**Background**

A filming service company sends small crews to studios and locations, and builds its own camera rigs. Its crews need a motorised camera slider with a pan-tilt head that repeats a move for a second take. One operator at a desk controller runs it. Two people carry it in and set it up.

**Goals**

- Carry a 10 kg camera with a body up to 150 mm wide and a lens up to 300 mm long.
- Travel at least 1.4 m, pan 160° and tilt 80° each way.
- Reach 300 mm/s on the slide and 60°/s on pan and tilt, each within half a second.
- Repeat a move within 1 mm and 0.2°, and know the pan and tilt angles after a power cut.
- Stand still with the camera on after a stop or a power cut, with the track up to 5° off level.
- Stay under 40 dB(A) at 1 m, as sound is recorded nearby.

**Constraints**

- Set up, the track is at most 2.4 m long. Packed, nothing is longer than 1.5 m.
- Mass is at most 29 kg with both tripods, without the camera.
- Supply is 24 V, 60 W at most.
- It stands on two bought video tripods with 3/8-16 studs, which belong to the rig.
- The camera has two 3/8-16 sockets to ISO 1222, 38 mm apart. Its picture lead (75 ohm) and supply lead must follow it without being unplugged.
- Use is indoors or on dry locations, from 0 to 40 °C, with some dust.
- Volume is 60 a year. Parts and labour should stay under €7,000 a rig.
- The company's machine shop makes it. Its mills travel 400 mm, and no tool for a single piece may cost more than €1,000.

## Design

### What a take asks of each axis

The camera weighs 10 kg. I estimate 6 kg for the carriage, 5 kg for the yoke and 2 kg for the cradle, so 23 kg (226 N) rolls.

- **Slide:** 23 × 0.6 m/s² = 14 N, a 5° slope adds 20 N, and I allow 10 N for rollers and chain: 44 N.
- **Pan:** about 0.5 kg·m² × 2.1 rad/s² = 1.1 Nm.
- **Tilt:** 0.4 kg·m² × 2.1 = 0.8 Nm, plus 98 N × 0.049 m = 4.8 Nm for a camera whose centre lies on the lens axis, which stays 49 mm above the tilt axis with the platform at its lowest: 5.6 Nm. The base plate and the platform hang below the axis and relieve it a little.

### A track that packs

Travel of 1.4 m, a 332 mm carriage with its drive, and 72 mm of clamps and bumpers need 1.8 m. That exceeds the packing limit, so the track splits into modules of 1,200 and 800 mm.

The left tripod stands under the track's end bracket. Under the middle one, 555 mm further in, the pan axis would hang 448 mm outside it at the left stop, and 226 N × 0.448 m = 101 Nm would exceed the track's own 39 Nm and call for ballast on the right tripod. Under the end bracket, the pan axis stops inside it, and at the right stop 226 N × 0.148 m = 33 Nm meets the track's own 39 × 600 / 400 = 58 Nm.

The track sags most midway between the tripods, which stand 1,555 mm apart.

| Choice | Option | Result |
|---|---|---|
| Track | Two 30 × 1.5 tubes | Sags 9.4 mm midway |
| | **Three tubes in a triangle** | 6.3 mm if they bend separately, 0.8 mm if fully tied |
| | Two 15 mm steel guide rails | About 5.6 kg, against 2.2 kg for all the tubes |
| Slide drive | 2 m screw, 10 mm core and pitch | Needs 1,800 rpm, whips near 300 |
| | **Fixed toothed belt, motor on carriage** | 80 mm a turn, 225 rpm |
| Head gearing | 5:1 planetary | 0.45 × 5 × 0.9 = 2.0 Nm, short of 5.6 |
| | **Belt and worm, 75:1** | 6 Nm rated, holds without a brake |
| Yoke | One arm | 12 kg at 160 mm puts 19 Nm on the tilt bearings |
| | One-piece U | 22 kg billet |
| | **Base and two arms** | About 10 kg of billet |

Six brackets tie the tubes. They hold the rails from inside, which leaves the top, outside and underside free for rollers. A flanged plug closes each end of every tube. It is bonded while a collet holds flange and tube in line, so the rails meet by their running faces.

### Rolling quietly

Each of four blocks carries three 44 mm acetal rollers: over, outside and under the rail. Acetal is chosen for noise. The lower axle sits in a bush 0.75 mm off centre, which takes up play.

### Drives against loads

| Axis | Needs | Rated / peak | Holds by |
|---|---|---|---|
| Slide | 44 N | 70 / 140 N | Brake, 0.3 Nm × 5 / 12.7 mm = 118 N |
| Pan | 1.1 Nm | 6 / 10 Nm | Worm |
| Tilt | 5.6 Nm | 6 / 10 Nm | Worm |

The slide belt runs under two idlers and over a 16-tooth pulley. Two draw screws at each end tension it.

Pan and tilt share one module: motor, 20:30 belt, worm, 50-tooth wheel and spindle. The lead angle is atan(1/20) = 2.9°, which locks while friction exceeds 0.05; greased steel on bronze has about 0.1 at rest. At 10 Nm the worm takes 10 / 0.025 = 400 N of thrust on a double-row bearing. The wheel's key bears at 800 N / (3 × 6 mm) = 44 MPa. The spindle's bearings stand 44 mm apart, so a 10 Nm tilting moment loads each with 227 N.

### Holding the camera

The arms leave 238 mm between them, and the cradle's hangers 168 mm. The right pivot pin floats in its bearing, so the yoke can't bind. The platform slides on four 15 mm rods to balance height, at most 30 mm down, so a tall camera stays top-heavy and the tilt drive must carry the rest. A dovetail plate balances fore and aft, with a catch against sliding out.

### Making 60 a year

| Pieces | Material | Process |
|---|---|---|
| Rails, spines | 6061-T6 tube | Sawn, ends ground, jig-drilled |
| Yoke, deck, brackets, blocks, boxes | 6061-T6 | Milled |
| Riser, hubs, plugs, idlers | 6061-T6 | Turned |
| Rollers | Acetal | Turned |
| Spindles, worm shafts | 42CrMo4 | Turned, journals ground |
| Spacers, washers, joiners | Stainless 303 | Turned |
| Knurled screws | 11SMnPb30 | Turned |
| Covers, lid, chain arm | 5052-H32 | Laser-cut |
| Circuit boards | FR4 | Etched and drilled to our layout, then populated |

The tool limit rules out moulds and dies. Milling asks for pockets open to one side, with 10 mm corners where they are deep. The longest milled pieces are the yoke arms, whose 361 mm lie inside the mills' travel. The cost aim decides for stock worm pairs and for one axis module used twice.

Bought parts include motors, gearing, belts, bearings, chain, connectors, tripods and fasteners.

### Leads, power and stop

Supply, control, picture and camera supply plug in near the middle of the track and reach the carriage through a drag chain. Loops long enough for half a turn of pan go on to the head, so there is no slip ring. Power and stop buttons in series cut all drives, which applies the slide brake. Magnetic encoders give the head's absolute angles. Soft pads lead the drivers' heat into the housings.

### Building and servicing

1. Plug the tubes, screw the rails to the brackets, pinch the spines in them, join the modules and set the track on the tripods.
2. Build the carriage and head, and roll them on from the end.
3. Thread and tension the belt, then fit chain and leads.

Behind the rear covers, each worm drive comes out on its plate after four screws and its motor's plug.

### Check against the brief

| Target | Verdict |
|---|---|
| 10 kg payload | Missed until the joint between the modules is worked out, see below; slide and pan drives suffice, tilt isn't shown; track sag to be tested |
| 150 mm body, sockets | Met: 166 mm clear between the left hanger and the pivot pin's head; a bought base plate takes the sockets |
| 1.4 m travel | Met: 1,596 mm |
| Pan 160° | Met: 180° each way |
| Tilt 80° | Met: the taught limits stand at 80° each way. With yoke arms 90 mm shorter and a riser 40 mm lower, a 300 mm lens would meet the front panel near 65°, and the driver box near 54° when panned toward it. So the arms are 361 mm long, the riser is 72 mm high and the support rods measure 150 mm: at 80°, with the camera slid 36 mm forward for balance, the lens reaches 347 mm below the tilt axis and passes in front of the yoke's base, and the rods reach 209 mm, while the box's lid lies at 373 mm and the base at 259 mm. Lowering the platform brings the lens toward the base, so the washers on the hanger rods stop it after 30 mm: the lens then reaches 352 mm and clears the base's front edge by 2.5 mm |
| Speeds in 0.5 s | Slide and pan within rated force and torque; to be tested. Tilt is open: 5.6 of 6 Nm leaves 7% on estimates, so the camera's centre of mass and the motor's torque at 750 rpm must be settled before release, or a stronger motor fitted |
| 1 mm, 0.2° | To be tested: 0.08 mm a full step; tooth play 0.04 / 25 mm = 0.09° |
| Angles after power cut | Met: the encoders are absolute over one turn, and 160° each way stays within it |
| Standing still at 5° | Met with both tripods tied down: 118 N against 20 N; worms lock the head |
| 40 dB(A) | To be tested |
| 2.4 m set up | Met: 2.15 m from the chain's bend, with the carriage at the left stop, to the belt's tail; 2.37 m from the left tripod's outer foot |
| 1.5 m packed | Met: 1.33 m with the chain tray left on |
| 29 kg | Missed: 28.9 kg is the aim, but the pieces add up to about 33.7 kg by estimate, 0.7 kg of it for the arms and riser that the tilt asks for. Carbon tripods would save only part of the excess: will the buyer pay for them and accept the rest, or accept all of it? |
| 24 V, 60 W | 24 V met; 60 W estimated, to be measured. With all axes starting at once, shafts (36 W), brake (5 W) and radio (0.5 W) leave about 18 W for losses and circuit boards, which must be worked out first; if they exceed it, the motors must change |
| Tripods | Met: two 3/8-16 plates |
| Leads follow the camera | To be tested over full pan and tilt |
| 0 to 40 °C, dust | To be tested: driver chips estimated at 112 °C in 40 °C air; rails have no wipers |
| €7,000 | Not costed, which must be done before release; stock gearing, the shared module and the absence of moulds serve it |

These weak spots stay open until the buyer has answered on them:

- The chain tray's left screw sits in the crossbar under the middle bracket, and 573 mm of tray stay free beyond it. Under 7.5 N/m of tray, chain and leads and 1.2 N from the chain's bend, the tip sags about 3 mm.
- The camera's middle stands 27 mm beside the pan axis, so a pan also shifts the lens.
- The slide counts steps without an encoder, and must find a bumper again after a stall. Whether that returns it within 1 mm is to be tested.
- The head has no slip clutch and must not be swung by hand. The load of a push on the worm wheel's teeth must be worked out, and a clutch added if they can't take it.

The joint between the modules is still open. With the carriage over it, it must pass 226 N × 1.155 m × 0.4 m / 1.555 m = 67 Nm, against 54 Nm if the left tripod stood under the middle bracket. The track's own weight adds about 8 Nm. The draw rods lie 37 mm below the rails' tops, so each is pulled with at least 75 / 0.037 / 2 = 1.0 kN. Whether the brackets' screws hand that on to the rails without slipping must be worked out, and the model has no stronger joint in case they don't. The release waits for this, for the open sums above and for the buyer's answers on mass and weak spots.

design.py (build123d, millimetres) builds the pieces and their assembly, and ends with product, the parts list, where each made piece names the folder of its shop programs. Its other words: bodies: what moves as one, the first standing still; joins: how the copies of a body hold; joints: a tree, each at 0 in the pose drawn; lifts_off: kept on by its weight, or free to be pulled out; stops: copies that meet at the end of a range; couples: gears, screws, belts and cables; cables: drawn only; order: each copy with the way it comes from, and how far; show: about six seconds of the product at work; yearly: how many are made in a year; spec: the ratings, loads, sizes and flows of such a product; drives: what moves each axis; tools: tool points with their payload; tolerances: datums, sizes and fits that matter, by piece. Part 1 of 4:

FILE: design.py
"""Motorised camera slider with a pan-tilt yoke head, on two tripods."""

from collections import defaultdict
from math import asin, atan2, cos, degrees, pi, radians, sin, sqrt, tan

from build123d import *


INCH = 25.4
UP, DOWN, LEFT, RIGHT, FRONT, BACK = (0, 0, 1), (0, 0, -1), (-1, 0, 0), (1, 0, 0), (0, -1, 0), (0, 1, 0)
ORIGIN = (0, 0, 0)
SIDES = (-1, 1)

# Threads and fits
STUD_D = INCH * 3 / 8  # 3/8-16 UNC, the tripod and camera thread of ISO 1222
SOCKET_D = 9  # M9 x 0.6, push-pull connectors of size 0B
SOCKET_HOLE, SOCKET_L, PLUG_TAIL, ELBOW_Z = 9.1, 11, 26, 12
AERIAL_D, AERIAL_HOLE = INCH / 4, 6.5  # 1/4-36 UNS, SMA
BNC_D, BNC_PITCH, BNC_HOLE, BNC_TAIL = INCH * 3 / 8, INCH / 32, 9.7, 38  # 3/8-32 UNEF, BNC
PITCH = {2.5: 0.45, 3: 0.5, 4: 0.7, 5: 0.8, 6: 1, 8: 1.25, SOCKET_D: 0.6, STUD_D: INCH / 16, AERIAL_D: INCH / 36}
TAP_DRILL = {2.5: 2.05, 3: 2.5, 4: 3.3, 5: 4.2, 6: 5, 8: 6.8, STUD_D: 8}
CLEAR = {2.5: 2.9, 3: 3.4, 4: 4.5, 5: 5.5, 6: 6.6, 8: 9, STUD_D: 10}
COUNTERBORE = {4: 8, 5: 10, 6: 11, 8: 15}
DRILL_POINT = 118
REAM_STOCK = 0.15
LEAD_IN = 0.5
SLIP = 0.04
PIN_PRESS, KEY_PRESS, PIVOT_PRESS, ROLLER_PRESS = 0.02, 0.03, 0.06, 0.09
PIN_LEAD_IN = 0.3
PIN_SLOT_W, PIN_SLOT_TRAVEL, PIN_SLOT_DEEP = 4.01, 1, 7  # for a 4 mm dowel
SEAT_OVER = 0.01  # k5 journals, N7 housings
SEAT_PLAY = 0.01  # g5 journals; twice that for G7 housings
CORNER, DEEP_CORNER, FINE_CORNER = 7.5, 10, 5.5
SHEET = 2
BEARINGS = {  # bore, inner ring, outside, width
    "608": (8, 12.5, 22, 7), "688": (8, 10.6, 16, 5), "30/8": (8, 12.5, 22, 11),
    "6805": (25, 28.8, 37, 7), "6807": (35, 38.8, 47, 7), "6902": (15, 19.2, 28, 7),
}

# Track: x along it from its middle, z from the rails' centres
RAIL_HEIGHT = 820
LONG_MODULE, SHORT_MODULE = 1200, 800
TRACK_END = (LONG_MODULE + SHORT_MODULE) / 2
JOINT_X = LONG_MODULE - TRACK_END
MIDDLE_X = (JOINT_X - LONG_MODULE / 2, JOINT_X + SHORT_MODULE / 2)  # of each module
TUBE_D = 30
TUBE_WALL = 1.5
RAIL_Y, SPINE_Z = 80, -56
PLUG_FLANGE = 1
PLUG_D, PLUG_SEAT, PLUG_BOSS_D, PLUG_L = TUBE_D - 2 * TUBE_WALL - 0.2, 20, 14, 34
TUBE_NUT_D, TUBE_NUT_HEAD, TUBE_NUT_L = 9, 10.4, 13  # M6 blind rivet nut
SPIGOT_D, SPIGOT_L, TOMMY_D, TOMMY_Z = 12, 12, 3.5, -5
BRACKET_W, BRACKET_INSET, BRACKET_WAIST, BRACKET_BASE, BRACKET_GAP = 36, 45, 42, -88, 1
TRIPOD_X = (BRACKET_INSET - TRACK_END, MIDDLE_X[1])  # the left one under the end bracket, so that the head stops inside it
BRACKET_BOLT_Y, BRACKET_WEB, SADDLE_FLOOR = 20, 4, -35
SADDLE_ANGLE, SADDLE_SEAT = 10, 25  # the screw leans so that a driver passes over the other rail
DRAW_Y, DRAW_Z, DRAW_NUT_D, DRAW_NUT_L, DRAW_NUT_RIM, DRAW_NUT_FLATS = 46, -22, 19, 12, 7, 10
BAR_L, BAR_T, BAR_GRIP = 350, 14, 7.5
LEG_Y, LEG_D, LEG_L, LEG_SCREW_Y, SLIT = 148, 25, 80, 168, 3.5
TRIPOD_PLATE_D, TRIPOD_PLATE_T = 108, 8
TRIPOD_BOSS_D, TRIPOD_BOSS_H = 22, 6
END_T, END_TOP, END_ARCH, END_GRIP = 20, 38, 14, 11.5
BELT_Y, BELT_W, BELT_TOP = -29, 15, -7
BELT_PITCH, BELT_T, BELT_BACK, BELT_CORD, BELT_TOOTH = 5, 3.6, 1.5, 0.57, 3  # HTD 5M
CLAMP_L, CLAMP_W, CLAMP_NOSE, CLAMP_TEETH, BELT_JAW_T, TAKE_UP = 26, 54, 10, 6, 6.5, 5
CLAMP_FACE, CLAMP_FOOT = -TAKE_UP - BELT_JAW_T, BELT_TOP + CLAMP_NOSE
CLAMP_TOP = CLAMP_FOOT + CLAMP_TEETH * BELT_PITCH
CLAMP_BOLT_Y, CLAMP_BOLT_Z, BELT_JAW_BOLT_Z, CLAMP_SCREW_L = 13.5, 21, 11, 10
CLAMP_PIN_Y, CLAMP_PIN_D, CLAMP_PIN_SUNK = 21, 6, 15
BUMPER_D, BUMPER_L = 14, 10
THUMB_D, THUMB_HEAD, THUMB_L = 15, 12, 28
CHAIN_Y, CHAIN_W, CHAIN_H, CHAIN_WALL, CHAIN_PITCH = 122, 30, 18, 3, 20
CHAIN_BEND_X, CHAIN_BEND_R, CHAIN_ANCHOR_X, CHAIN_TONGUE = -580, 80, 50, 16
TRAY_W, TRAY_H, TRAY_T = 40, 12, 3  # behind the spine
TRAY_L = 1272
TRAY_X = BRACKET_INSET - BRACKET_W / 2 - TRACK_END + TRAY_L / 2
TRAY_BOLT_X = (MIDDLE_X[0], JOINT_X - BRACKET_INSET)
INLET_X = [JOINT_X + x for x in (87, 3, -100, 18, 72)]  # supply, bus, video, camera supply, bus onward
INLET_HOLES = (SOCKET_HOLE, SOCKET_HOLE, BNC_HOLE, SOCKET_HOLE, SOCKET_HOLE)

# Carriage: x from the pan axis, z from the rails' centres
CARRIAGE_X = -62
DECK_L, DECK_W, DECK_UNDER, DECK_TOP, DECK_SKIN = 232, 180, 20, 44, 4
ROLLER_X, ROLLER_D, ROLLER_W, ROLLER_RIB, AXLE_WASHER_T = 82, 44, 16, 2, 2
TREAD_R, TREAD_HOLLOW = TUBE_D / 2 + 0.5, 0.5  # spreads the load on the rail
ROLLER_REACH = (TUBE_D + ROLLER_D) / 2 - TREAD_HOLLOW
BLOCK_W, BLOCK_IN, BLOCK_OUT, BLOCK_NOSE, BLOCK_EAR = 68, DECK_W / 2 - RAIL_Y, 28, 45, 22
BLOCK_BOLT_X, BLOCK_BOLT_Z, BLOCK_DOWEL_Z = 29, 37, 26
BLOCK_SET_Z, AXLE_FLOAT = 15, 0.6
AXLE_D, ECCENTRIC_D, ECCENTRIC_THROW, ECCENTRIC_FLANGE, ECCENTRIC_FLATS = 8, 12, 0.75, 5, 14
RISER_FLANGE_D, RISER_FLANGE_T, RISER_D, RISER_H, RISER_SEAT, RISER_WEB = 108, 7, 66, 72, 66, 6
RISER_BOLT_R, RISER_LOCK_Z, RISER_BORE, RISER_BORE_L = 46, 56, 46, 40
LUG_BOLTS, CHAIN_ARM_BOLTS = [(x, -82) for x in (-8, 8)], [(x, 82) for x in (-33, -17)]
LUG_T, LUG_W, LUG_IN, CHAIN_ARM_T, CHAIN_END_X = 8, 30, 74, 5, -25
BRAKE_X, BRAKE_GAP, BRAKE_L, BRAKE_TIP = 9, 0.5, 30, 2  # over the rear rail
DRIVE_X, DRIVE_Z = 174, 33.5  # the slide motor's axis; the drive's sizes count from it
DRIVE_W, DRIVE_TOP, DRIVE_UNDER = 84, 21.5, BELT_TOP - DRIVE_Z
DRIVE_FRONT, DRIVE_FLOOR, DRIVE_SEAT, DRIVE_BACK = -45, -17.5, -13.5, -8
DRIVE_BOLTS = [(x, y) for x in (97, 109) for y in (-36, -17)]
DRIVE_COVER_BOLTS = [(s * 34, 4.5) for s in SIDES]
GEARBOX_D, GEARBOX_L, GEARBOX_PILOT, GEARBOX_BOLT_R, GEARBOX_SHAFT, GEARBOX_SHAFT_L = 36, 28, 22, 14, 8, 20
MOTOR_BRAKE_L = 20
SLIDE_TEETH, SLIDE_FLANGE_D = 16, 28
SLIDE_PULLEY_D = SLIDE_TEETH * BELT_PITCH / pi - 2 * BELT_CORD
IDLER_D, IDLER_W, IDLER_X = 34, 19, 21.5  # a glass-cord 5M belt bends backward round 32 or more
IDLER_Z = DRIVE_UNDER + IDLER_D / 2
BOX_W, BOX_L, BOX_H, BOX_Y, CASE_WALL, CASE_FLOOR, LID_INSET = 48, 82, 22, 19, 3, 4, 3.4
BOX_BOLTS = [(s * 16.5, -31) for s in SIDES]
BOX_BOARD_Y = 6
BOX_LEADS = [(s * 6, BOX_L / 2, 16) for s in SIDES]  # a grommet each for the brake's lead and the motor's
BOX_LEAD_D, GROMMET_HOLE = 4, 6  # sheathed, with cores of 0.25 mm2
BOX_SOCKETS = [(BOX_W / 2, y, 15) for y in (-24, BOX_BOARD_Y)]
BOX_SPARE_SOCKET = (0, -BOX_L / 2, 15)
PANEL_Y, PANEL_Z, PANEL_SLOPE = -139, 25, 45
PANEL_W, PANEL_L, PANEL_H = 134, 78, 24
PANEL_BOLTS = [(0, -2), (0, 18)]
PANEL_BUTTONS, BUTTON_D = [(-50, 3), (-50, -21)], 16
DISPLAY_AT, DISPLAY_W, DISPLAY_L = (-10, 8), 42, 28
PANEL_SOCKET_Z = 12
PANEL_SOCKETS = [((22, PANEL_L / 2), BACK), ((38, PANEL_L / 2), BACK), ((-PANEL_W / 2, 22), LEFT), ((PANEL_W / 2, 14), RIGHT)]
PANEL_BOARD_AT, PANEL_BOARD = (14, -13), (84, 42)
DRIVE_BOARD, BOARD_T, BOARD_INSET, BOARD_LIFT = (56, 40), 1.6, 3.5, 3
DRIVE_PLUGS = {"bus in": (-14, -16), "bus out": (-14, 16), "motor": (14, -16), "encoder": (14, 16), "brake": (23.5, 10.5)}
PANEL_PLUGS = {"supply": (8, 16), "bus in": (24, 16), "slide": (31, 4), "head": (14, 4), "power": (-33, 4), "stop": (-24, -15),
               "display": (-12, 15)}
PLUG_TOP, HEAT_PAD = BOARD_T + 6, 15
HEAT_STRIP, HEAT_STRIP_X = (7, 18), 24  # on the ledge under the driver's end of the pan and tilt boards
HEAT_PAD_T = BOARD_LIFT + 0.5  # the board squeezes it down to its spacers

# Yoke: x along the tilt axis from the pan axis, z from YOKE_Z over the rails' centres
YOKE_Z = 40
PAN_ANGLE, TILT_ANGLE = 25, 7
YOKE_W, YOKE_D, YOKE_UNDER, YOKE_TOP, TILT_Z = 324, 70, 95, 456, 412
LIMB, IDLER_ARM_T = 58, 28
SKIN = LIMB / 2
PAN_Z, TILT_X = YOKE_UNDER + SKIN, SKIN - YOKE_W / 2
BASE_START, BASE_END, IDLER_ARM_X = LIMB - YOKE_W / 2, 121, YOKE_W / 2 - IDLER_ARM_T
FACE_Y, RIM_Y = -YOKE_D / 2, YOKE_D / 2 - SHEET
FLOOR_Y, LAP_Y, LEDGE_Y, BOARD_LEDGE_Y, ROOM = FACE_Y + 3, FACE_Y + 5, 8, 12, 25
LAP_BOLTS = [(127, 143), (139, 143), (139, 115), (127, 104), (150, 123)]
FLUTE_X, FLUTE_L, FLUTE_W, FLUTE_DEEP, FLUTE_ANGLE = (-3, 91), 54, 2, 0.5, 50
IDLER_ARM_HOLES = [(s * 10, z) for s in SIDES for z in (213, 262)]
ARM_BOLTS = [(-24, 138, 37), (-24, 112, 8), (3, 126, 22)]  # y, z, grip
ARM_DOWELS = [(-10, 144), (-10, 112)]
ARM_PIN_HOLE, ARM_PIN_SLOT = [(TILT_Z - z, y, SKIN) for y, z in ARM_DOWELS]
IDLER_DOWEL = (BASE_END, -10, PAN_Z)
COVER_RELIEF = 4
BASE_COVER_BOLTS = [(-99.5, -24.5), (-99.5, 25), (-30, -24), (111.5, -24), (111.5, 24)]
ARM_COVER_BOLTS = [(-38, -23), (-38, 23), (111.5, -24), (111.5, 24), (183, -20), (183, 20), (295, 20)]
IDLER_COVER_BOLTS = [(148, 446), (148, 297), (148, 184), (128, 104)]
PAN_BOARD_X, TILT_BOARD_X = -68, 146
BASE_SOCKETS, ARM_SOCKET, AERIAL_AT = [(-80, 13), (-80, -8)], (158, 15), (132, -1)
RADIO, RADIO_AT = (24, 16, 5), (148, -12)
FREE_PLUG = (-190, -50, 248)
GUIDE_Z, GUIDE_L, GUIDE_W, GUIDE_H, GUIDE_BOLT_Z, GUIDE_GRIP = 184, 22, 24, 32, 10.5, 17

# Axis module, the same for pan and tilt: z along the axis from the wheel's middle, x toward the motor
MODULE, WHEEL_TEETH, WHEEL_W, WHEEL_HUB_D, PRESSURE_ANGLE, BACKLASH = 1, 50, 10, 36, 20, 0.04
WORM_PITCH_D, WORM_L, WORM_HUB_D, WORM_HUB_L, WORM_COLLAR_D, WORM_COLLAR_END = 20, 14, 16, 7.5, 10.4, 8.5
WORM_HUB_END, WORM_SET_Y = -WORM_L / 2 - WORM_HUB_L, -(WORM_L + WORM_HUB_L) / 2
WORM_LEAD, DEDENDUM = pi * MODULE, 1.25 * MODULE
WORM_X = (MODULE * WHEEL_TEETH + WORM_PITCH_D) / 2
MOTOR_TEETH, WORM_PULLEY_TEETH, BELT_CENTRES = 20, 30, 42.9  # GT2 belt of 136 mm
MOTOR_X = WORM_X + BELT_CENTRES
NEMA17_SIDE, NEMA17_HOLES, NEMA17_PILOT, NEMA17_SHAFT, NEMA17_SHAFT_L, NEMA17_L = 42.3, 31, 22, 5, 24, 39
SHAFT_FLAT = 0.5
PLATE_T, PULLEY_Y, PULLEY_HUB, PULLEY_L = 6, 15, 7, 16
PLATE_BOLTS = [(44, -18.5), (44, 18.5), (108, -7), (108, 7)]
WORM_BLOCK_X, WORM_BLOCK_LEG, WORM_BLOCK_BOLT_Z = 51, 9, 6
WORM_BLOCK_FRONT = WORM_HUB_END - ROLLER_RIB - BEARINGS["30/8"][3]
RETAINER, RETAINER_INSET, RETAINER_HOLE = (25, 27), 3, 19
SLOT_PLAY = 1.5
OUTER_BEARING_Z, INNER_BEARING_Z, WHEEL_SEAT_Z, SPINDLE_END = -28.5, 15.5, -16, 19.5
LARGE_JOURNAL, LARGE_SEAT = BEARINGS["6807"][0] + SEAT_OVER, BEARINGS["6807"][2] + 2 * SEAT_PLAY
WORM_SEAT = BEARINGS["688"][2] + 0.1  # room for retaining compound
SMALL_JOURNAL, WORM_JOURNAL = (BEARINGS[size][0] - SEAT_PLAY for size in ("6805", "688"))
FLANGE_D, FLANGE_T, FLANGE_BOLT_R = 44, 6, 13
HUB_D, HUB_L, HUB_TOP, HUB_BOLT_R, HUB_DOWEL_R, HUB_GRIP = 58, 24, -SKIN - 1, 22, 17, 13
HUB_FACE = HUB_TOP - HUB_L
KEY_W, KEY_H, KEY_L, KEY_SUNK, KEY_Z = 8, 7, 14, 4, -3  # DIN 6885 A
KEYWAY_REACH, SPINDLE_CAP_TOP, SPINDLE_CAP_BOLT_R, SPACER_D = 15.8, 24, 8.5, 28.6
CAP_D, CAP_T, CAP_BOLT_R = 54, 2.5, 22.5
ENCODER_D, ENCODER_T, ENCODER_PLUG_Y, ENCODER_PLUG_H = CAP_D - 0.3, 1, 23.5, 6
MAGNET_D, MAGNET_T, MAGNET_POCKET = 6, 2.5, 3

# Cradle: x along the tilt axis from the pan axis, z from the tilt axis
HANGER_T, HANGER_W, HANGER_H, HANGER_GRIP = 22, 84, 44, 17
HANGER_X = (TILT_X - HUB_FACE + HANGER_T / 2, IDLER_ARM_X - 1 - HANGER_T / 2)
CRADLE_X, CRADLE_SPAN = sum(HANGER_X) / 2, HANGER_X[1] - HANGER_X[0]
ROD_D, ROD_Y, ROD_L = 15, 30, 158  # 15 mm rods at 60 mm centres; their length keeps a lowered lens off the yoke's base
PLATFORM_TOP, PLATFORM_T, PINCH_X, PINCH_SUNK = -94, 12, 80, 4
PLATFORM_THREAD_X = (-44, -20, 34)
SHOE_W, SHOE_L, SHOE_T, SHOE_H = 68, 80, 14, 20
SHOE_BOLTS = [(x, y) for x in (-16, 2) for y in (-30, 30)]
SHOE_GRIP, JAW_L, JAW_IN, JAW_SCREW_Z, JAW_PIN_Y = 9, 36, 26.5, 9.5, 12
DOVETAIL_W, DOVETAIL_ANGLE, DOVETAIL_LAND = 50, 60, 0.5
SHOE_FACE = DOVETAIL_W / 2 - 1
CAMERA_PLATE_L, CAMERA_PLATE_T, CAMERA_PLATE_WEB, CAMERA_SCREW_Y, CAMERA_SCREW_L = 120, 10, 4.5, 20, INCH * 3 / 8
CAMERA_SOCKET = 6.5  # ISO 1222; the screws stand 5 proud of the plate
CAMERA_FOOT_Y, CAMERA_SCREW_ROOM = (0, 38), 18  # the camera's two 3/8-16 tripod sockets
RAMP_H, RAMP_ANGLE = 4, 30
LARGE_WASHER_T = 1.6
CATCH_SPACER_L = 7  # the catch's hexagon is drawn tight on it
CATCH_X, CATCH_Y, CATCH_L, JAW_SCREW_L, PIVOT_SEAT_D, PIVOT_L = 16, 20, 20, 20, 18, 32
CAMERA_Z = PLATFORM_TOP + SHOE_T + CAMERA_PLATE_T
LENS_Z, LENS_MOUNT_Y, CAMERA_UNDER, SUPPORT_ROD_Z, TOP_ROD = 79, -20, 10, -26, (-45, 205)
ROD_LEVER_X, ROD_LEVER_Y = 43, -48
ROD_LEVER_L = ROD_LEVER_X - ROD_Y - ROD_D / 2

# Tripods: z from the top face
TRIPOD_TOP = RAIL_HEIGHT + BRACKET_BASE - TRIPOD_PLATE_T
TRIPOD_TURN, TRIPOD_HINGE_R, TRIPOD_HINGE_Z = (-38, -86), (80, 86), (-26, -32)
TRIPOD_SPLAY = ((20.5, 20.5, 20.5), (25, 24, 30))  # each leg of the right tripod is set on its own stay
TRIPOD_FOOT_R = 18
LEG_PAIR, LEG_TUBE, LEG_HANDLE, LEG_CLAMP = 30, 24, -245, -633
BOWL_DEEP, TIE_DOWN_L, SPREADER_AT, SPREADER_SAG = 48, 60, -644, 65
LEG_EYES = [(0, -52, 9), (-17, -77, 15), (17, -77, 15)]  # across, along, diameter


# ---------------------------------------------------------------- features

def polar(radius, angle, centre=(0, 0)):
    return centre[0] + radius * cos(radians(angle)), centre[1] + radius * sin(radians(angle))


def ring(radius, z, count=4, start=45):
    """Points on a bolt circle."""
    return [(*polar(radius, start + k * 360 / count), z) for k in range(count)]


def corners(length, width, inset=0.0, centre=(0, 0)):
    return [(centre[0] + a * (length / 2 - inset), centre[1] + b * (width / 2 - inset)) for a in SIDES for b in SIDES]


def facing(point, way):
    """The place at a point whose z runs along way."""
    return Plane(point, z_dir=way).location


def at_y(y):
    """The plane for an (x, z) sketch; it extrudes toward the front."""
    return Plane.XZ.offset(-y)


def both_sides(*half):
    """An outline from its right half."""
    return [*half, *[(-c[0], *c[1:]) for c in reversed(half)]]


def outline(*points, mode=Mode.ADD):
    """Sketches a polygon; a third number rounds that corner."""
    face = Face(Wire.make_polygon([p[:2] for p in points]))
    for x, y, radius in (p for p in points if len(p) == 3):
        face = face.fillet_2d(radius, [face.vertices().sort_by_distance((x, y, 0))[0]])
    add(face if face.normal_at().Z > 0 else -face, mode=mode)


def window(x0, x1, y0, y1, radius=0.0, mode=Mode.ADD):
    """Sketches a rectangle between its sides."""
    with Locations(((x0 + x1) / 2, (y0 + y1) / 2)):
        if radius:
            RectangleRounded(abs(x1 - x0), abs(y1 - y0), radius, mode=mode)
        else:
            Rectangle(abs(x1 - x0), abs(y1 - y0), mode=mode)


def discs(points, d, mode=Mode.SUBTRACT):
    with Locations(*points):
        Circle(d / 2, mode=mode)


def block(x0, x1, y0, y1, z0, z1, mode=Mode.ADD):
    with Locations(((x0 + x1) / 2, (y0 + y1) / 2, (z0 + z1) / 2)):
        Box(abs(x1 - x0), abs(y1 - y0), abs(z1 - z0), mode=mode)


def peg(point, way, d, length, mode=Mode.ADD):
    with Locations(facing(point, way)):
        Cylinder(d / 2, length, align=(Align.CENTER, Align.CENTER, Align.MIN), mode=mode)


def hexagon(flats, z0, z1, mode=Mode.ADD):
    with BuildSketch(Plane.XY.offset(z0)) as section:
        RegularPolygon(flats / 2, 6, major_radius=False)
    extrude(section.sketch, z1 - z0, mode=mode)


def turned(*points, mode=Mode.ADD):
    """Revolves corners (diameter, z) about z; a third number chamfers that corner."""
    plain, rim = [Vector(p[0] / 2, p[1]) for p in points], []
    for k, (point, here) in enumerate(zip(points, plain)):
        near = (plain[k - 1], plain[(k + 1) % len(plain)])
        rim += [here + (n - here).normalized() * point[2] for n in near] if len(point) == 3 else [here]
    with BuildSketch(Plane.XZ) as section:
        outline(*[(p.X, p.Y) for p in rim])
    revolve(section.sketch, Axis.Z, mode=mode)


def bore(points, way, *steps):
    """Holes that run along way, by (diameter, depth) from the mouth."""
    with BuildPart(mode=Mode.PRIVATE) as cutter:
        turned((0, steps[0][1]), *steps, *([(0, steps[-1][1])] if steps[-1][0] else []))
    with Locations(*[facing(p, way) for p in points]):
        add(cutter.part, mode=Mode.SUBTRACT)


def cone(d):
    """The length of a drill's point."""
    return d / 2 / tan(radians(DRILL_POINT / 2))


def drilled(points, way, d, depth):
    bore(points, way, (d, 0), (d, depth))


def tapped(points, way, d, engaged):
    """Blind threads for screws that go in by engaged."""
    thread, core = engaged + 2 * PITCH[d], engaged + 4 * PITCH[d]
    bore(points, way, (d, 0), (d, thread), (TAP_DRILL[d], thread), (TAP_DRILL[d], core), (0, core + cone(TAP_DRILL[d])))


def dowelled(points, way, d, depth, tight=0.0):
    """Blind reamed holes with a lead-in."""
    pilot, hole = d - REAM_STOCK, d - tight
    bore(points, way, (hole + 2 * PIN_LEAD_IN, 0), (hole, PIN_LEAD_IN), (hole, depth), (pilot, depth), (pilot, depth + 1),
         (0, depth + 1 + cone(pilot)))


def pin_slot(point, way, along):
    """A blind slot with a lead-in, which holds a dowel by its flanks and leaves it free along its length."""
    mouth = Plane(point, x_dir=along, z_dir=way)
    with BuildSketch(mouth) as slot:
        SlotCenterToCenter(PIN_SLOT_TRAVEL, PIN_SLOT_W)
    extrude(slot.sketch, PIN_SLOT_DEEP, mode=Mode.SUBTRACT)
    with BuildSketch(mouth) as lead_in:
        SlotCenterToCenter(PIN_SLOT_TRAVEL, PIN_SLOT_W + 2 * PIN_LEAD_IN)
    extrude(lead_in.sketch, 2 * PIN_LEAD_IN, taper=45, mode=Mode.SUBTRACT)


def counterbored(points, way, d, depth, grip):
    bore(points, way, (COUNTERBORE[d], 0), (COUNTERBORE[d], depth - grip), (CLEAR[d], depth - grip), (CLEAR[d], depth))


def countersunk(points, way, d, depth):
    """Holes for ISO 10642 heads."""
    bore(points, way, (2.24 * d, 0), (CLEAR[d], (2.24 * d - CLEAR[d]) / 2), (CLEAR[d], depth))


def seat(points, way, d, depth):
    """Fitting bores with a lead-in."""
    bore(points, way, (d + 2 * LEAD_IN, 0), (d, LEAD_IN), (d, depth))


def housing_bore(bearing):
    return BEARINGS[bearing][2] - SEAT_OVER


def course(start, heading, *moves):
    """A flat path: a number runs straight on, (radius, angle) turns left by that angle."""
    here, edges = Vector(start), []
    for move in moves:
        ahead = Vector(polar(1, heading))
        if isinstance(move, tuple):
            radius, angle = move
            end = here + Vector(polar(2 * radius * sin(radians(abs(angle) / 2)), heading + angle / 2))
            edges.append(Edge.make_tangent_arc(here, ahead, end))
            heading += angle
        else:
            end = here + ahead * move
            edges.append(Edge.make_line(here, end))
        here = end
    return Wire(edges)


def beside(start, heading, moves, off):
    """A course that runs so far to the left of another."""
    shifted = [(m[0] - off * m[1] / abs(m[1]), m[1]) if isinstance(m, tuple) else m for m in moves]
    return course(polar(off, heading + 90, start), heading, *shifted)


def crossing(across, up, radii):
    """Heading and length of the straight between a left and a right turn, from their centres' offset and their radii's sum.

    A negative sum is for a right turn and then a left one."""
    length = sqrt(across**2 + up**2 - radii**2)
    return degrees(atan2(up, across) + atan2(radii, length)), length


def band(start, heading, moves, thickness, mode=Mode.ADD):
    """Sketches a strip along a course."""
    rims = [beside(start, heading, moves, off) for off in (thickness / 2, -thickness / 2)]
    ends = [Edge.make_line(rims[0] @ t, rims[1] @ t) for t in (0, 1)]
    face = Face(Wire([*rims[0].edges(), *ends, *rims[1].edges()]))
    add(face if face.normal_at().Z > 0 else -face, mode=mode)


# ---------------------------------------------------------------- track

def bracket_places(length):
    return [k * (length / 2 - BRACKET_INSET) for k in (-1, 0, 1)]


def saddle_screw(side):
    """Where a rail's screw bears on the saddle, and the way that it points."""
    y, z = polar(SADDLE_SEAT, 180 - SADDLE_ANGLE, (RAIL_Y, 0))
    return Vector(0, side * y, z), Vector(0, side * (RAIL_Y - y), -z).normalized()


def make_tube(length):
    with BuildPart() as tube:
        with BuildSketch(Plane.YZ):
            Circle(TUBE_D / 2)
            Circle(TUBE_D / 2 - TUBE_WALL, mode=Mode.SUBTRACT)
        extrude(amount=length / 2 - PLUG_FLANGE, both=True)
        bore([(x, TUBE_D / 2, 0) for x in bracket_places(length)], FRONT,
             (TUBE_NUT_HEAD, 0), (TUBE_NUT_D, (TUBE_NUT_HEAD - TUBE_NUT_D) / 2), (TUBE_NUT_D, 2 * TUBE_WALL))
    return tube.part


def make_long_rail():
    return make_tube(LONG_MODULE)


def make_short_rail():
    return make_tube(SHORT_MODULE)


def make_long_spine():
    return make_tube(LONG_MODULE)


def make_short_spine():
    return make_tube(SHORT_MODULE)


def make_tube_plug():
    """Closes a tube's end and takes a joiner or an end screw.

    Flange and bore run true with each other. The plug is bonded while a collet holds flange and tube in line, so that
    two rails meet by their running faces, whatever their bores."""
    with BuildPart() as plug:
        turned((0, 0), (TUBE_D, 0, 0.2), (TUBE_D, -PLUG_FLANGE), (PLUG_D, -PLUG_FLANGE), (PLUG_D, -PLUG_SEAT, LEAD_IN),
               (PLUG_BOSS_D, -PLUG_SEAT), (PLUG_BOSS_D, -PLUG_L, LEAD_IN), (0, -PLUG_L))
        seat([ORIGIN], DOWN, SPIGOT_D, SPIGOT_L)
        tapped([(0, 0, -SPIGOT_L)], DOWN, 8, 12)
    return plug.part


def make_joiner():
    """Screws into one module's plug and centres the next one's."""
    d, stud, relief = SPIGOT_D - SLIP, SPIGOT_L + 12, SPIGOT_L + 2.5
    with BuildPart() as joiner:
        turned((0, stud), (8, stud, 0.8), (8, relief), (6.2, relief), (6.2, SPIGOT_L), (d, SPIGOT_L, LEAD_IN),
               (d, 1 - SPIGOT_L, 1), (0, 1 - SPIGOT_L))
        drilled([(0, SPIGOT_D / 2, TOMMY_Z)], FRONT, TOMMY_D, SPIGOT_D)
    return joiner.part


def make_bracket_saddle():
    """The V that carries both rails from the inside, clear of the rollers."""
    head, _ = saddle_screw(1)
    top, chin = (polar(r, 90 - SADDLE_ANGLE, (head.Y, head.Z)) for r in (7.5, -9))
    split, cheek = SPINE_Z + BRACKET_GAP / 2, RAIL_Y - 11
    with BuildPart() as saddle:
        with BuildSketch(Plane.YZ):
            outline(*both_sides((22, SADDLE_FLOOR, CORNER), (*chin, CORNER), top, (cheek, top[1]), (cheek, -22, 3),
                                (BRACKET_WAIST, -47, CORNER), (BRACKET_WAIST, split)))
            discs([(-RAIL_Y, 0), (RAIL_Y, 0), (0, SPINE_Z)], TUBE_D)
        extrude(amount=BRACKET_W / 2, both=True)
        with BuildSketch(Plane.YZ.offset(-BRACKET_W / 2)):  # lightening pockets
            for side in SIDES:
                with Locations((side * 33, -41.5)):
                    SlotOverall(20, 12, rotation=90 - side * 8)
        extrude(amount=BRACKET_W - BRACKET_WEB, mode=Mode.SUBTRACT)
        drilled([(0, 0, SADDLE_FLOOR)], DOWN, CLEAR[6], TUBE_D / 2)  # its screw sets the spine flush with the rails
        for side in SIDES:
            point, way = saddle_screw(side)
            drilled([point], way, CLEAR[6], SADDLE_SEAT - TUBE_D / 2 + 1)
            drilled([(BRACKET_W / 2, side * DRAW_Y, DRAW_Z)], LEFT, CLEAR[6], BRACKET_W)
            tapped([(0, side * BRACKET_BOLT_Y, split)], UP, 6, 10)
    return saddle.part


def make_bracket_foot():
    """The lower half of a bracket, which pinches the spine."""
    split = SPINE_Z - BRACKET_GAP / 2
    with BuildPart() as foot:
        with BuildSketch(Plane.YZ):
            outline(*both_sides((BRACKET_WAIST, split), (BRACKET_WAIST, -62, CORNER), (72, -82, 3), (72, BRACKET_BASE)))
            discs([(0, SPINE_Z)], TUBE_D)
        extrude(amount=BRACKET_W / 2, both=True)
        with BuildSketch(Plane.YZ.offset(-BRACKET_W / 2)):  # lightening pockets
            for side in SIDES:
                outline(*[(side * y, z, FINE_CORNER) for y, z in ((26, -85), (71, -85), (26, -55))])
        extrude(amount=BRACKET_W - BRACKET_WEB, mode=Mode.SUBTRACT)
        with BuildSketch(Plane.XY.offset(BRACKET_BASE)):  # room for the tripod plate's boss
            window(-14, 14, -13, 13, CORNER)
        extrude(amount=14, mode=Mode.SUBTRACT)
        drilled([(0, s * BRACKET_BOLT_Y, BRACKET_BASE) for s in SIDES], UP, CLEAR[6], split - BRACKET_BASE)
        drilled([(BRACKET_W / 2, k * 42, -79) for k in (-1, 0, 1)], LEFT, CLEAR[6], BRACKET_W)  # for accessories
    return foot.part


def make_crossbar():
    """Lies under a bracket, with a slit clamp for a leg at each end."""
    with BuildPart() as bar:
        with BuildSketch():
            RectangleRounded(BRACKET_W, BAR_L, 2)
            for side in SIDES:
                discs([(0, side * LEG_Y)], LEG_D)
                window(-SLIT / 2, SLIT / 2, side * LEG_Y, side * BAR_L, mode=Mode.SUBTRACT)
        extrude(amount=-BAR_T)
        with BuildSketch(Plane.XY.offset(-BAR_T)):  # lightening pockets
            for side in SIDES:
                window(-15, 15, side * 29, side * 113, CORNER)
            window(-15, 15, -11, 11, CORNER)
        extrude(amount=BAR_T - 3, mode=Mode.SUBTRACT)
        counterbored([(0, s * BRACKET_BOLT_Y, -BAR_T) for s in SIDES], UP, 6, BAR_T, BAR_GRIP)
        drilled([(0, s * CHAIN_Y, -BAR_T) for s in SIDES], UP, CLEAR[4], BAR_T)
        drilled([(-BRACKET_W / 2, s * 102, -BAR_T / 2) for s in SIDES], RIGHT, CLEAR[5], BRACKET_W)  # for accessories
        pinch = [(-BRACKET_W / 2, s * LEG_SCREW_Y, -BAR_T / 2) for s in SIDES]
        drilled(pinch, RIGHT, CLEAR[5], BRACKET_W / 2)
        drilled(pinch, RIGHT, 5, BRACKET_W)
    return bar.part


def make_tripod_plate():
    with BuildPart() as plate:
        turned((STUD_D, TRIPOD_BOSS_H), (TRIPOD_BOSS_D, TRIPOD_BOSS_H, 1), (TRIPOD_BOSS_D, 0), (TRIPOD_PLATE_D, 0, 1),
               (TRIPOD_PLATE_D, -TRIPOD_PLATE_T, LEAD_IN), (STUD_D, -TRIPOD_PLATE_T))
        countersunk([(0, s * BRACKET_BOLT_Y, -TRIPOD_PLATE_T) for s in SIDES], UP, 6, TRIPOD_PLATE_T)
    return plate.part


def make_end_plate():
    """Closes the rails and anchors the belt; drilled for either end of the track."""
    with BuildPart() as plate:
        with BuildSketch(Plane.YZ):
            outline(*both_sides((38, END_TOP, CORNER), (45, 44, 3), (64, 44, 6), (100, 8, 18), (100, -20, 18),
                                (70, -20, CORNER), (58, -33, 6), (36, -33, 8), (36, -11, 8), (60, -11, CORNER),
                                (60, END_ARCH, CORNER)))
        extrude(amount=END_T)
        counterbored([(END_T, s * RAIL_Y, 0) for s in SIDES], LEFT, 8, END_T, END_GRIP)
        drilled([(END_T, s * DRAW_Y, DRAW_Z) for s in SIDES], LEFT, CLEAR[6], END_T)
        drilled([(END_T, a * BELT_Y + b * CLAMP_BOLT_Y, CLAMP_BOLT_Z) for a in SIDES for b in SIDES], LEFT, CLEAR[4], END_T)
        dowelled([(0, a * BELT_Y + b * CLAMP_PIN_Y, CLAMP_BOLT_Z) for a in SIDES for b in SIDES], RIGHT, CLAMP_PIN_D, CLAMP_PIN_SUNK,
                 PIN_PRESS)
    return plate.part


def clamp_pair(x, y, z=CLAMP_BOLT_Z):
    return [(x, s * y, z) for s in SIDES]


def make_belt_clamp():
    """Turns the belt up into its jaw. Two screws draw it along two pins to tension the belt, and a knurled screw locks it there."""
    length = CLAMP_L + CLAMP_FACE
    with BuildPart() as clamp:
        with BuildSketch(Plane.XZ):
            outline((-CLAMP_L, BELT_TOP, 2), (CLAMP_FACE, BELT_TOP, CLAMP_NOSE), (CLAMP_FACE, CLAMP_TOP), (-CLAMP_L, CLAMP_TOP))
        extrude(amount=CLAMP_W / 2, both=True)
        drilled([*clamp_pair(CLAMP_FACE, CLAMP_BOLT_Y), *clamp_pair(CLAMP_FACE, CLAMP_BOLT_Y, BELT_JAW_BOLT_Z)], LEFT, 4, length)
        seat(clamp_pair(CLAMP_FACE, CLAMP_PIN_Y), LEFT, CLAMP_PIN_D + 0.1, length)
        tapped(clamp_pair(CLAMP_FACE - length / 2, CLAMP_PIN_Y, CLAMP_TOP), DOWN, 5, CLAMP_TOP - CLAMP_BOLT_Z + 2)
        tapped([(-CLAMP_L, 0, CLAMP_BOLT_Z)], RIGHT, 4, 6)
    return clamp.part


def make_belt_jaw():
    """Takes six of the belt's teeth; its lands seat on the clamp, so the screws don't bear on rubber."""
    with BuildPart() as jaw:
        block(CLAMP_FACE, -TAKE_UP, -CLAMP_W / 2, CLAMP_W / 2, CLAMP_FOOT, CLAMP_TOP)
        block(CLAMP_FACE, CLAMP_FACE + BELT_BACK, -BELT_W / 2 - 0.5, BELT_W / 2 + 0.5, CLAMP_FOOT, CLAMP_TOP, Mode.SUBTRACT)
        with BuildSketch(Plane.YZ.offset(CLAMP_FACE)):  # HTD 5M
            with Locations((0, (CLAMP_FOOT + CLAMP_TOP) / 2)), GridLocations(0, BELT_PITCH, 1, CLAMP_TEETH):
                SlotCenterToCenter(BELT_W + 1, BELT_TOOTH)
        extrude(amount=BELT_T, mode=Mode.SUBTRACT)
        drilled(clamp_pair(-TAKE_UP, CLAMP_BOLT_Y), LEFT, CLEAR[4], BELT_JAW_T)
        drilled(clamp_pair(-TAKE_UP, CLAMP_PIN_Y), LEFT, CLEAR[CLAMP_PIN_D], BELT_JAW_T)
        countersunk(clamp_pair(-TAKE_UP, CLAMP_BOLT_Y, BELT_JAW_BOLT_Z), LEFT, 4, BELT_JAW_T)
    return jaw.part


def make_knurled_screw(head_d, head_l, length):
    with BuildPart() as screw:
        turned((0, head_l), (head_d, head_l, 1), (head_d, 0, LEAD_IN), (3.9, 0), (3.9, -2), (5, -2), (5, -length, 0.6), (0, -length))
    return screw.part


def make_thumb_screw():
    return make_knurled_screw(THUMB_D, THUMB_HEAD, THUMB_L)


def make_clamp_screw():
    return make_knurled_screw(THUMB_D, THUMB_HEAD, CLAMP_SCREW_L)


def make_draw_nut():
    """Run up by its knurl and drawn tight by its flats."""
    with BuildPart() as nut:
        turned((6, 0), (DRAW_NUT_D, 0, 1), (DRAW_NUT_D, DRAW_NUT_RIM, 1), (13, DRAW_NUT_RIM), (13, DRAW_NUT_L, LEAD_IN), (6, DRAW_NUT_L))
        for side in SIDES:
            block(-10, 10, side * DRAW_NUT_FLATS / 2, side * 10, DRAW_NUT_RIM, DRAW_NUT_L, Mode.SUBTRACT)
    return nut.part


def make_leg():
    with BuildPart() as leg:
        turned((0, 0), (LEG_D - SLIP, 0, 1), (LEG_D - SLIP, -LEG_L, 1), (0, -LEG_L))
        tapped([(0, 0, -LEG_L)], UP, 8, 20)
    return leg.part


def make_chain_tray():
    """Carries the chain's lower run and the inlet sockets."""
    with BuildPart() as tray:
        with BuildSketch(Plane.YZ):
            window(-TRAY_W / 2, TRAY_W / 2, 0, TRAY_H)
            window(TRAY_T - TRAY_W / 2, TRAY_W / 2 - TRAY_T, TRAY_T, TRAY_H, mode=Mode.SUBTRACT)
        extrude(amount=TRAY_L / 2, both=True)
        countersunk([(x - TRAY_X, 0, TRAY_T) for x in TRAY_BOLT_X], DOWN, 4, TRAY_T)
        for x, d in zip(INLET_X, INLET_HOLES):
            drilled([(x - TRAY_X, 0, TRAY_T)], DOWN, d, TRAY_T)
        drilled([(x - TRAY_X, y, TRAY_T) for x, y in chain_bolts(CHAIN_ANCHOR_X)], DOWN, CLEAR[3], TRAY_T)
    return tray.part


def chain_bolts(end_x):
    return [(end_x + CHAIN_TONGUE / 2, s * 11) for s in SIDES]


# ---------------------------------------------------------------- carriage

def make_deck():
    with BuildPart() as deck:
        with BuildSketch(Plane.XY.offset(DECK_UNDER)):
            Rectangle(DECK_L, DECK_W)
            with Locations(*corners(2 * ROLLER_X, DECK_W)):
                RectangleRounded(ROLLER_D + 4, 52, CORNER, mode=Mode.SUBTRACT)
        extrude(amount=DECK_TOP - DECK_UNDER)
        with BuildSketch(Plane.XY.offset(DECK_UNDER)):  # pockets between ribs
            window(-26, 26, -37, 37, CORNER)
            window(-111, -39, -60, 60, CORNER)
            outline(*[(x, y, CORNER) for x, y in ((39, -60), (90, -60), (90, -10), (111, -10), (111, 60), (39, 60))])
            for side in SIDES:
                window(-35, 35, side * 41, side * 72, CORNER)
        extrude(amount=DECK_TOP - DECK_UNDER - DECK_SKIN, mode=Mode.SUBTRACT)
        tapped(ring(RISER_BOLT_R, DECK_TOP), DOWN, 5, 9)
        drilled([(0, 0, DECK_TOP)], DOWN, 15, DECK_SKIN)  # for the head's screw
        tapped([(x, y, DECK_TOP) for x, y in DRIVE_BOLTS], DOWN, 5, 9)
        tapped([(x, y, DECK_TOP) for x, y in LUG_BOLTS + CHAIN_ARM_BOLTS], DOWN, 5, 11)
        drilled([(BRAKE_X, RAIL_Y, DECK_TOP)], DOWN, 8, DECK_TOP - DECK_UNDER)
        for side in SIDES:
            posts = [a * ROLLER_X + b * BLOCK_BOLT_X for a in SIDES for b in SIDES]
            tapped([(x, side * DECK_W / 2, BLOCK_BOLT_Z) for x in posts], (0, -side, 0), 5, 12)
            dowelled([(x, side * DECK_W / 2, BLOCK_DOWEL_Z) for x in posts], (0, -side, 0), 4, 6, PIN_PRESS)
    return deck.part


def make_roller_block():
    """Holds three rollers round a rail; its origin is the rail's centre, y points outward."""
    gap = ROLLER_W / 2 + AXLE_WASHER_T
    with BuildPart() as holder:
        with BuildSketch(at_y(BLOCK_OUT)):
            outline(*both_sides((BLOCK_W / 2, 46, 5), (BLOCK_W / 2, -24, 5), (11, -47, 5)))
        extrude(amount=BLOCK_OUT - BLOCK_IN)
        with BuildSketch(at_y(BLOCK_NOSE)):
            RectangleRounded(BLOCK_W, 2 * BLOCK_EAR, 8)
        extrude(amount=BLOCK_NOSE - BLOCK_OUT)
        with BuildSketch(at_y(BLOCK_NOSE)):
            RectangleRounded(ROLLER_D + 8, 2 * gap, FINE_CORNER)
        extrude(amount=BLOCK_NOSE, mode=Mode.SUBTRACT)
        block(-BLOCK_W, BLOCK_W, 0, TUBE_D / 2 + 2, -14, 14, Mode.SUBTRACT)
        seat([(0, BLOCK_IN, ROLLER_REACH)], BACK, AXLE_D, BLOCK_OUT)
        seat([(0, ROLLER_REACH, -BLOCK_EAR)], UP, AXLE_D + AXLE_FLOAT, 2 * BLOCK_EAR)
        drilled([(0, BLOCK_NOSE, s * BLOCK_SET_Z) for s in SIDES], FRONT, 4, BLOCK_NOSE - ROLLER_REACH)  # the side roller's set screws
        seat([(ECCENTRIC_THROW, BLOCK_OUT, -ROLLER_REACH)], FRONT, ECCENTRIC_D, BLOCK_OUT)
        drilled([(s * BLOCK_BOLT_X, BLOCK_IN, BLOCK_BOLT_Z) for s in SIDES], BACK, CLEAR[5], BLOCK_OUT)
        dowelled([(-BLOCK_BOLT_X, BLOCK_IN, BLOCK_DOWEL_Z)], BACK, 4, 7)
        pin_slot((BLOCK_BOLT_X, BLOCK_IN, BLOCK_DOWEL_Z), BACK, RIGHT)
    return holder.part


def make_wheel(d, width, bearing, edge, tight):
    """A wheel with a bearing seat in each face and a rib between them."""
    _, _, outside, deep = BEARINGS[bearing]
    half, hole = width / 2, outside - tight
    with BuildPart() as wheel:
        turned((d, half, edge), (d, -half, edge), (hole, -half, LEAD_IN), (hole, deep - half), (outside - 2.5, deep - half),
               (outside - 2.5, half - deep), (hole, half - deep), (hole, half, LEAD_IN))
    return wheel.part


def make_roller():
    with BuildPart() as roller:
        add(make_wheel(ROLLER_D, ROLLER_W, "608", 1, ROLLER_PRESS))
        Torus(ROLLER_D / 2 - TREAD_HOLLOW + TREAD_R, TREAD_R, mode=Mode.SUBTRACT)
    return roller.part


def make_belt_idler():
    return make_wheel(IDLER_D, IDLER_W, "608", LEAD_IN, SEAT_OVER)


def make_sleeve(hole, d, length):
    with BuildPart() as sleeve:
        turned((hole, 0), (d, 0), (d, length), (hole, length))
    return sleeve.part


def make_roller_spacer():
    return make_sleeve(AXLE_D + 0.1, 11.5, ROLLER_RIB)


def make_idler_spacer():
    return make_sleeve(AXLE_D + 0.1, 11.5, IDLER_W - 2 * BEARINGS["608"][3])


def make_axle_washer():
    """Stepped, so that it bears on a bearing's inner ring only."""
    with BuildPart() as washer:
        turned((AXLE_D + 0.1, 0), (17, 0), (17, 1.2), (11.5, 1.2), (11.5, AXLE_WASHER_T), (AXLE_D + 0.1, AXLE_WASHER_T))
    return washer.part


def make_eccentric_bush():
    """Turned by its flats, it lifts the lower roller against the rail; the axle's nut locks it."""
    length = BLOCK_OUT - BLOCK_IN - 0.5
    with BuildPart() as bush:
        turned((0, ECCENTRIC_FLANGE), (17, ECCENTRIC_FLANGE, LEAD_IN), (17, 0), (ECCENTRIC_D - SLIP, 0),
               (ECCENTRIC_D - SLIP, -length, LEAD_IN), (0, -length))
        for side in SIDES:
            block(-10, 10, side * ECCENTRIC_FLATS / 2, side * 10, 0, ECCENTRIC_FLANGE, Mode.SUBTRACT)
        drilled([(-ECCENTRIC_THROW, 0, ECCENTRIC_FLANGE)], DOWN, AXLE_D, ECCENTRIC_FLANGE + length)
    return bush.part


def make_riser():
    """Seats the head's hub, which a 3/8-16 screw draws down onto an anti-turn pin."""
    with BuildPart() as riser:
        turned((RISER_BORE, 0), (RISER_FLANGE_D, 0, LEAD_IN), (RISER_FLANGE_D, RISER_FLANGE_T, 1), (RISER_D, RISER_FLANGE_T),
               (RISER_D, RISER_H, 1), (HUB_D + 0.1, RISER_H, LEAD_IN), (HUB_D + 0.1, RISER_SEAT), (CLEAR[STUD_D], RISER_SEAT),
               (CLEAR[STUD_D], RISER_SEAT - RISER_WEB), (16, RISER_SEAT - RISER_WEB),
               (16, RISER_BORE_L), (RISER_BORE, RISER_BORE_L))
        countersunk(ring(RISER_BOLT_R, RISER_FLANGE_T), DOWN, 5, RISER_FLANGE_T)
        dowelled([(-HUB_DOWEL_R, 0, RISER_SEAT)], DOWN, 4, 6, PIN_PRESS)
        bore([(RISER_D / 2, 0, RISER_LOCK_Z)], LEFT, (CLEAR[5], 0), (CLEAR[5], 12), (5, 12 + cone(0.5)), (5, RISER_D / 2))
    return riser.part


def make_chain_arm():
    with BuildPart() as arm:
        with BuildSketch():
            window(CHAIN_END_X - CHAIN_PITCH + 1, CHAIN_END_X + CHAIN_TONGUE + 1, LUG_IN, CHAIN_Y + CHAIN_W / 2 + 3, 4)
            discs(CHAIN_ARM_BOLTS, CLEAR[5])
        extrude(amount=CHAIN_ARM_T)
        drilled([(x, CHAIN_Y + y, CHAIN_ARM_T) for x, y in chain_bolts(CHAIN_END_X)], DOWN, 3, CHAIN_ARM_T)
    return arm.part


PANEL_PLACE = Pos(0, PANEL_Y, PANEL_Z) * Rot(PANEL_SLOPE, 0, 0)


def spot(frame, *point):
    """A frame's point, seen from outside it."""
    return (frame * Pos(*point)).position


def aim(frame, way):
    """A frame's direction, seen from outside it."""
    return spot(frame, *way) - frame.position


def make_panel_bracket():
    """Carries the panel in front of the deck."""
    top = DECK_TOP + LUG_T
    slope = [spot(PANEL_PLACE, 0, y, z) for y, z in (((top - PANEL_Z) / sin(radians(PANEL_SLOPE)), 0), (-10, 0), (-10, -14))]
    with BuildPart() as bracket:
        with BuildSketch(Plane.YZ):
            outline((-LUG_IN, DECK_TOP), (-LUG_IN, top), *[(p.Y, p.Z) for p in slope],
                    (slope[2].Y + DECK_TOP - slope[2].Z, DECK_TOP, CORNER))
        extrude(amount=LUG_W / 2, both=True)
        drilled([(x, y, top) for x, y in LUG_BOLTS], DOWN, CLEAR[5], LUG_T)
        tapped([spot(PANEL_PLACE, x, y, 0) for x, y in PANEL_BOLTS], aim(PANEL_PLACE, DOWN), 4, 8)
    return bracket.part


def case(length, width, height):
    """An open box with a thread for the lid in each corner."""
    with BuildSketch() as outside:
        RectangleRounded(length, width, 2)
    extrude(outside.sketch, height)
    with BuildSketch(Plane.XY.offset(CASE_FLOOR)) as inside:
        RectangleRounded(length - 2 * CASE_WALL, width - 2 * CASE_WALL, CORNER)
    extrude(inside.sketch, height, mode=Mode.SUBTRACT)
    tapped([(x, y, height) for x, y in corners(length, width, LID_INSET)], DOWN, 2.5, 6)

def make_panel_case():
    with BuildPart() as box:
        case(PANEL_W, PANEL_L, PANEL_H)
        countersunk([(x, y, CASE_FLOOR) for x, y in PANEL_BOLTS], DOWN, 4, CASE_FLOOR)
        drilled([(x, y, 0) for x, y in corners(*PANEL_BOARD, BOARD_INSET, PANEL_BOARD_AT)], UP, 3, CASE_FLOOR)
        for point, way in PANEL_SOCKETS:
            drilled([(*point, PANEL_SOCKET_Z)], -Vector(way), SOCKET_HOLE, CASE_WALL + 1)
    return box.part


def make_panel_face():
    with BuildPart() as face:
        with BuildSketch():
            RectangleRounded(PANEL_W, PANEL_L, 2)
            discs(corners(PANEL_W, PANEL_L, LID_INSET), CLEAR[2.5])
            discs(PANEL_BUTTONS, BUTTON_D + 0.2)
            with Locations(DISPLAY_AT):
                RectangleRounded(DISPLAY_W + 0.6, DISPLAY_L + 0.6, 1, mode=Mode.SUBTRACT)
        extrude(amount=SHEET)
    return face.part


def drive_outline():
    return both_sides((DRIVE_W / 2 - 11, DRIVE_TOP), (DRIVE_W / 2, DRIVE_TOP - 14), (DRIVE_W / 2, DRIVE_UNDER, 4))


def make_drive_housing():
    """Holds the slide motor and both idlers; a tongue lies on the deck."""
    deck, tip = DECK_TOP - DRIVE_Z, DRIVE_BOLTS[0][0] - 7 - DRIVE_X
    side, room, roof, skirt = DRIVE_W / 2, IDLER_X + IDLER_D / 2 + 1, IDLER_Z + IDLER_D / 2 + 1, DRIVE_UNDER + 4
    with BuildPart() as housing:
        with BuildSketch(at_y(DRIVE_BACK)):
            outline(*drive_outline()[:4], (-side, deck, CORNER), (tip, deck), (tip, deck + LUG_T),
                    (6 - side, deck + LUG_T, CORNER), drive_outline()[-1])
        extrude(amount=DRIVE_BACK - DRIVE_FRONT)
        with BuildSketch(at_y(DRIVE_FLOOR)):  # room for pulley and idlers, open below for the belt
            outline(*both_sides((18, 17, DEEP_CORNER), (18, roof, 3), (room, roof, IDLER_D / 2), (room, skirt), (side + 5, skirt),
                                (side + 5, DRIVE_UNDER - 5)))
        extrude(amount=DRIVE_FLOOR - DRIVE_FRONT, mode=Mode.SUBTRACT)
        seat([(0, DRIVE_BACK, 0)], FRONT, GEARBOX_D + 0.4, DRIVE_BACK - DRIVE_SEAT)
        drilled([(0, DRIVE_SEAT, 0)], FRONT, GEARBOX_PILOT + SLIP, DRIVE_SEAT - DRIVE_FLOOR)
        drilled([(x, y, z) for x, z, y in ring(GEARBOX_BOLT_R, DRIVE_SEAT)], FRONT, CLEAR[3], DRIVE_SEAT - DRIVE_FLOOR)
        drilled([(s * IDLER_X, DRIVE_BACK, IDLER_Z) for s in SIDES], FRONT, AXLE_D, DRIVE_BACK - DRIVE_FLOOR)
        tapped([(x, DRIVE_FRONT, z) for x, z in DRIVE_COVER_BOLTS], BACK, 4, 8)
        drilled([(x - DRIVE_X, y, deck + LUG_T) for x, y in DRIVE_BOLTS], DOWN, CLEAR[5], LUG_T)
        tapped([(x, BOX_Y + y, DRIVE_TOP) for x, y in BOX_BOLTS], DOWN, 4, 6)
    return housing.part


def make_drive_cover():
    with BuildPart() as cover:
        with BuildSketch():
            outline(*drive_outline())
            discs(DRIVE_COVER_BOLTS, CLEAR[4])
        extrude(amount=SHEET)
    return cover.part


def make_driver_box():
    with BuildPart() as box:
        case(BOX_W, BOX_L, BOX_H)
        drilled([(x, y, 0) for x, y in BOX_BOLTS], UP, CLEAR[4], CASE_FLOOR)
        drilled([(x, y, 0) for x, y in corners(*DRIVE_BOARD[::-1], BOARD_INSET, (0, BOX_BOARD_Y))], UP, 3, CASE_FLOOR)
        drilled(BOX_SOCKETS, LEFT, SOCKET_HOLE, CASE_WALL + 1)
        drilled([BOX_SPARE_SOCKET], BACK, SOCKET_HOLE, CASE_WALL)
        drilled(BOX_LEADS, FRONT, GROMMET_HOLE, CASE_WALL)
    return box.part


def make_driver_lid():
    with BuildPart() as lid:
        with BuildSketch():
            RectangleRounded(BOX_W, BOX_L, 2)
            discs(corners(BOX_W, BOX_L, LID_INSET), CLEAR[2.5])
        extrude(amount=SHEET)
    return lid.part


def make_board(size):
    with BuildPart() as board:
        with BuildSketch():
            RectangleRounded(*size, BOARD_INSET)
            discs(corners(*size, BOARD_INSET), 3.2)
        extrude(amount=BOARD_T)
    return board.part


def make_drive_board():
    return make_board(DRIVE_BOARD)


def make_panel_board():
    return make_board(PANEL_BOARD)


def make_encoder_board():
    """Lies face down under a bearing cap and reads the angle of the magnet in the spindle's cap."""
    with BuildPart() as board:
        with BuildSketch():
            Circle(ENCODER_D / 2)
            discs(ring(CAP_BOLT_R, 0, 3, 0), 3.2)
        extrude(amount=ENCODER_T)
    return board.part


# ---------------------------------------------------------------- axis module

def make_hub():
    """Stands on the riser (pan) or carries the left hanger (tilt)."""
    floor = HUB_TOP - FLANGE_T
    with BuildPart() as hub:
        turned((STUD_D, HUB_FACE), (HUB_D, HUB_FACE, 1), (HUB_D, HUB_TOP, LEAD_IN), (FLANGE_D, HUB_TOP, LEAD_IN),
               (FLANGE_D, floor), (STUD_D, floor))
        counterbored(ring(FLANGE_BOLT_R, HUB_FACE), UP, 4, floor - HUB_FACE, HUB_GRIP)
        tapped(ring(HUB_BOLT_R, HUB_FACE), UP, 4, 8)
        dowelled([(-HUB_DOWEL_R, 0, HUB_FACE)], UP, 4, 7)
    return hub.part


def make_spindle():
    foot, journal_end = HUB_TOP - FLANGE_T, OUTER_BEARING_Z + BEARINGS["6807"][3] + 1
    with BuildPart() as spindle:
        turned((0, foot), (FLANGE_D - SLIP, foot, 0.8), (FLANGE_D - SLIP, HUB_TOP, LEAD_IN), (38.5, HUB_TOP), (38.5, OUTER_BEARING_Z),
               (LARGE_JOURNAL, OUTER_BEARING_Z), (LARGE_JOURNAL, journal_end, LEAD_IN), (33, journal_end), (33, WHEEL_SEAT_Z),
               (SMALL_JOURNAL, WHEEL_SEAT_Z), (SMALL_JOURNAL, SPINDLE_END, 1), (0, SPINDLE_END))
        with BuildSketch(Plane.YZ.offset(BEARINGS["6805"][0] / 2 - KEY_SUNK)):
            with Locations((0, KEY_Z)):
                SlotOverall(KEY_L, KEY_W - KEY_PRESS, rotation=90)  # P9
        extrude(amount=KEY_H, mode=Mode.SUBTRACT)
        tapped(ring(SPINDLE_CAP_BOLT_R, SPINDLE_END), DOWN, 3, 5.5)
        tapped(ring(FLANGE_BOLT_R, foot), UP, 4, 7)
        bore([(0, 0, foot)], UP, (16, 0), (16, 20), (0, 20 + cone(16)))
    return spindle.part


def make_worm_shaft():
    """A screw in its end draws thrust bearing, spacer and worm against its collar; the other journal floats in its bearing."""
    start, end = WORM_BLOCK_FRONT + 0.5, PULLEY_Y + PULLEY_L
    with BuildPart() as shaft:
        turned((0, end), (WORM_JOURNAL, end, LEAD_IN), (WORM_JOURNAL, WORM_COLLAR_END), (WORM_COLLAR_D, WORM_COLLAR_END),
               (WORM_COLLAR_D, WORM_L / 2), (WORM_JOURNAL, WORM_L / 2), (WORM_JOURNAL, start, LEAD_IN), (0, start))
        for z0, z1 in ((WORM_HUB_END, -WORM_L / 2), (PULLEY_Y, end)):
            block(BEARINGS["688"][0] / 2 - SHAFT_FLAT, WORM_JOURNAL, -WORM_JOURNAL, WORM_JOURNAL, z0, z1, Mode.SUBTRACT)
        tapped([(0, 0, start)], UP, 5, 8.5)
    return shaft.part
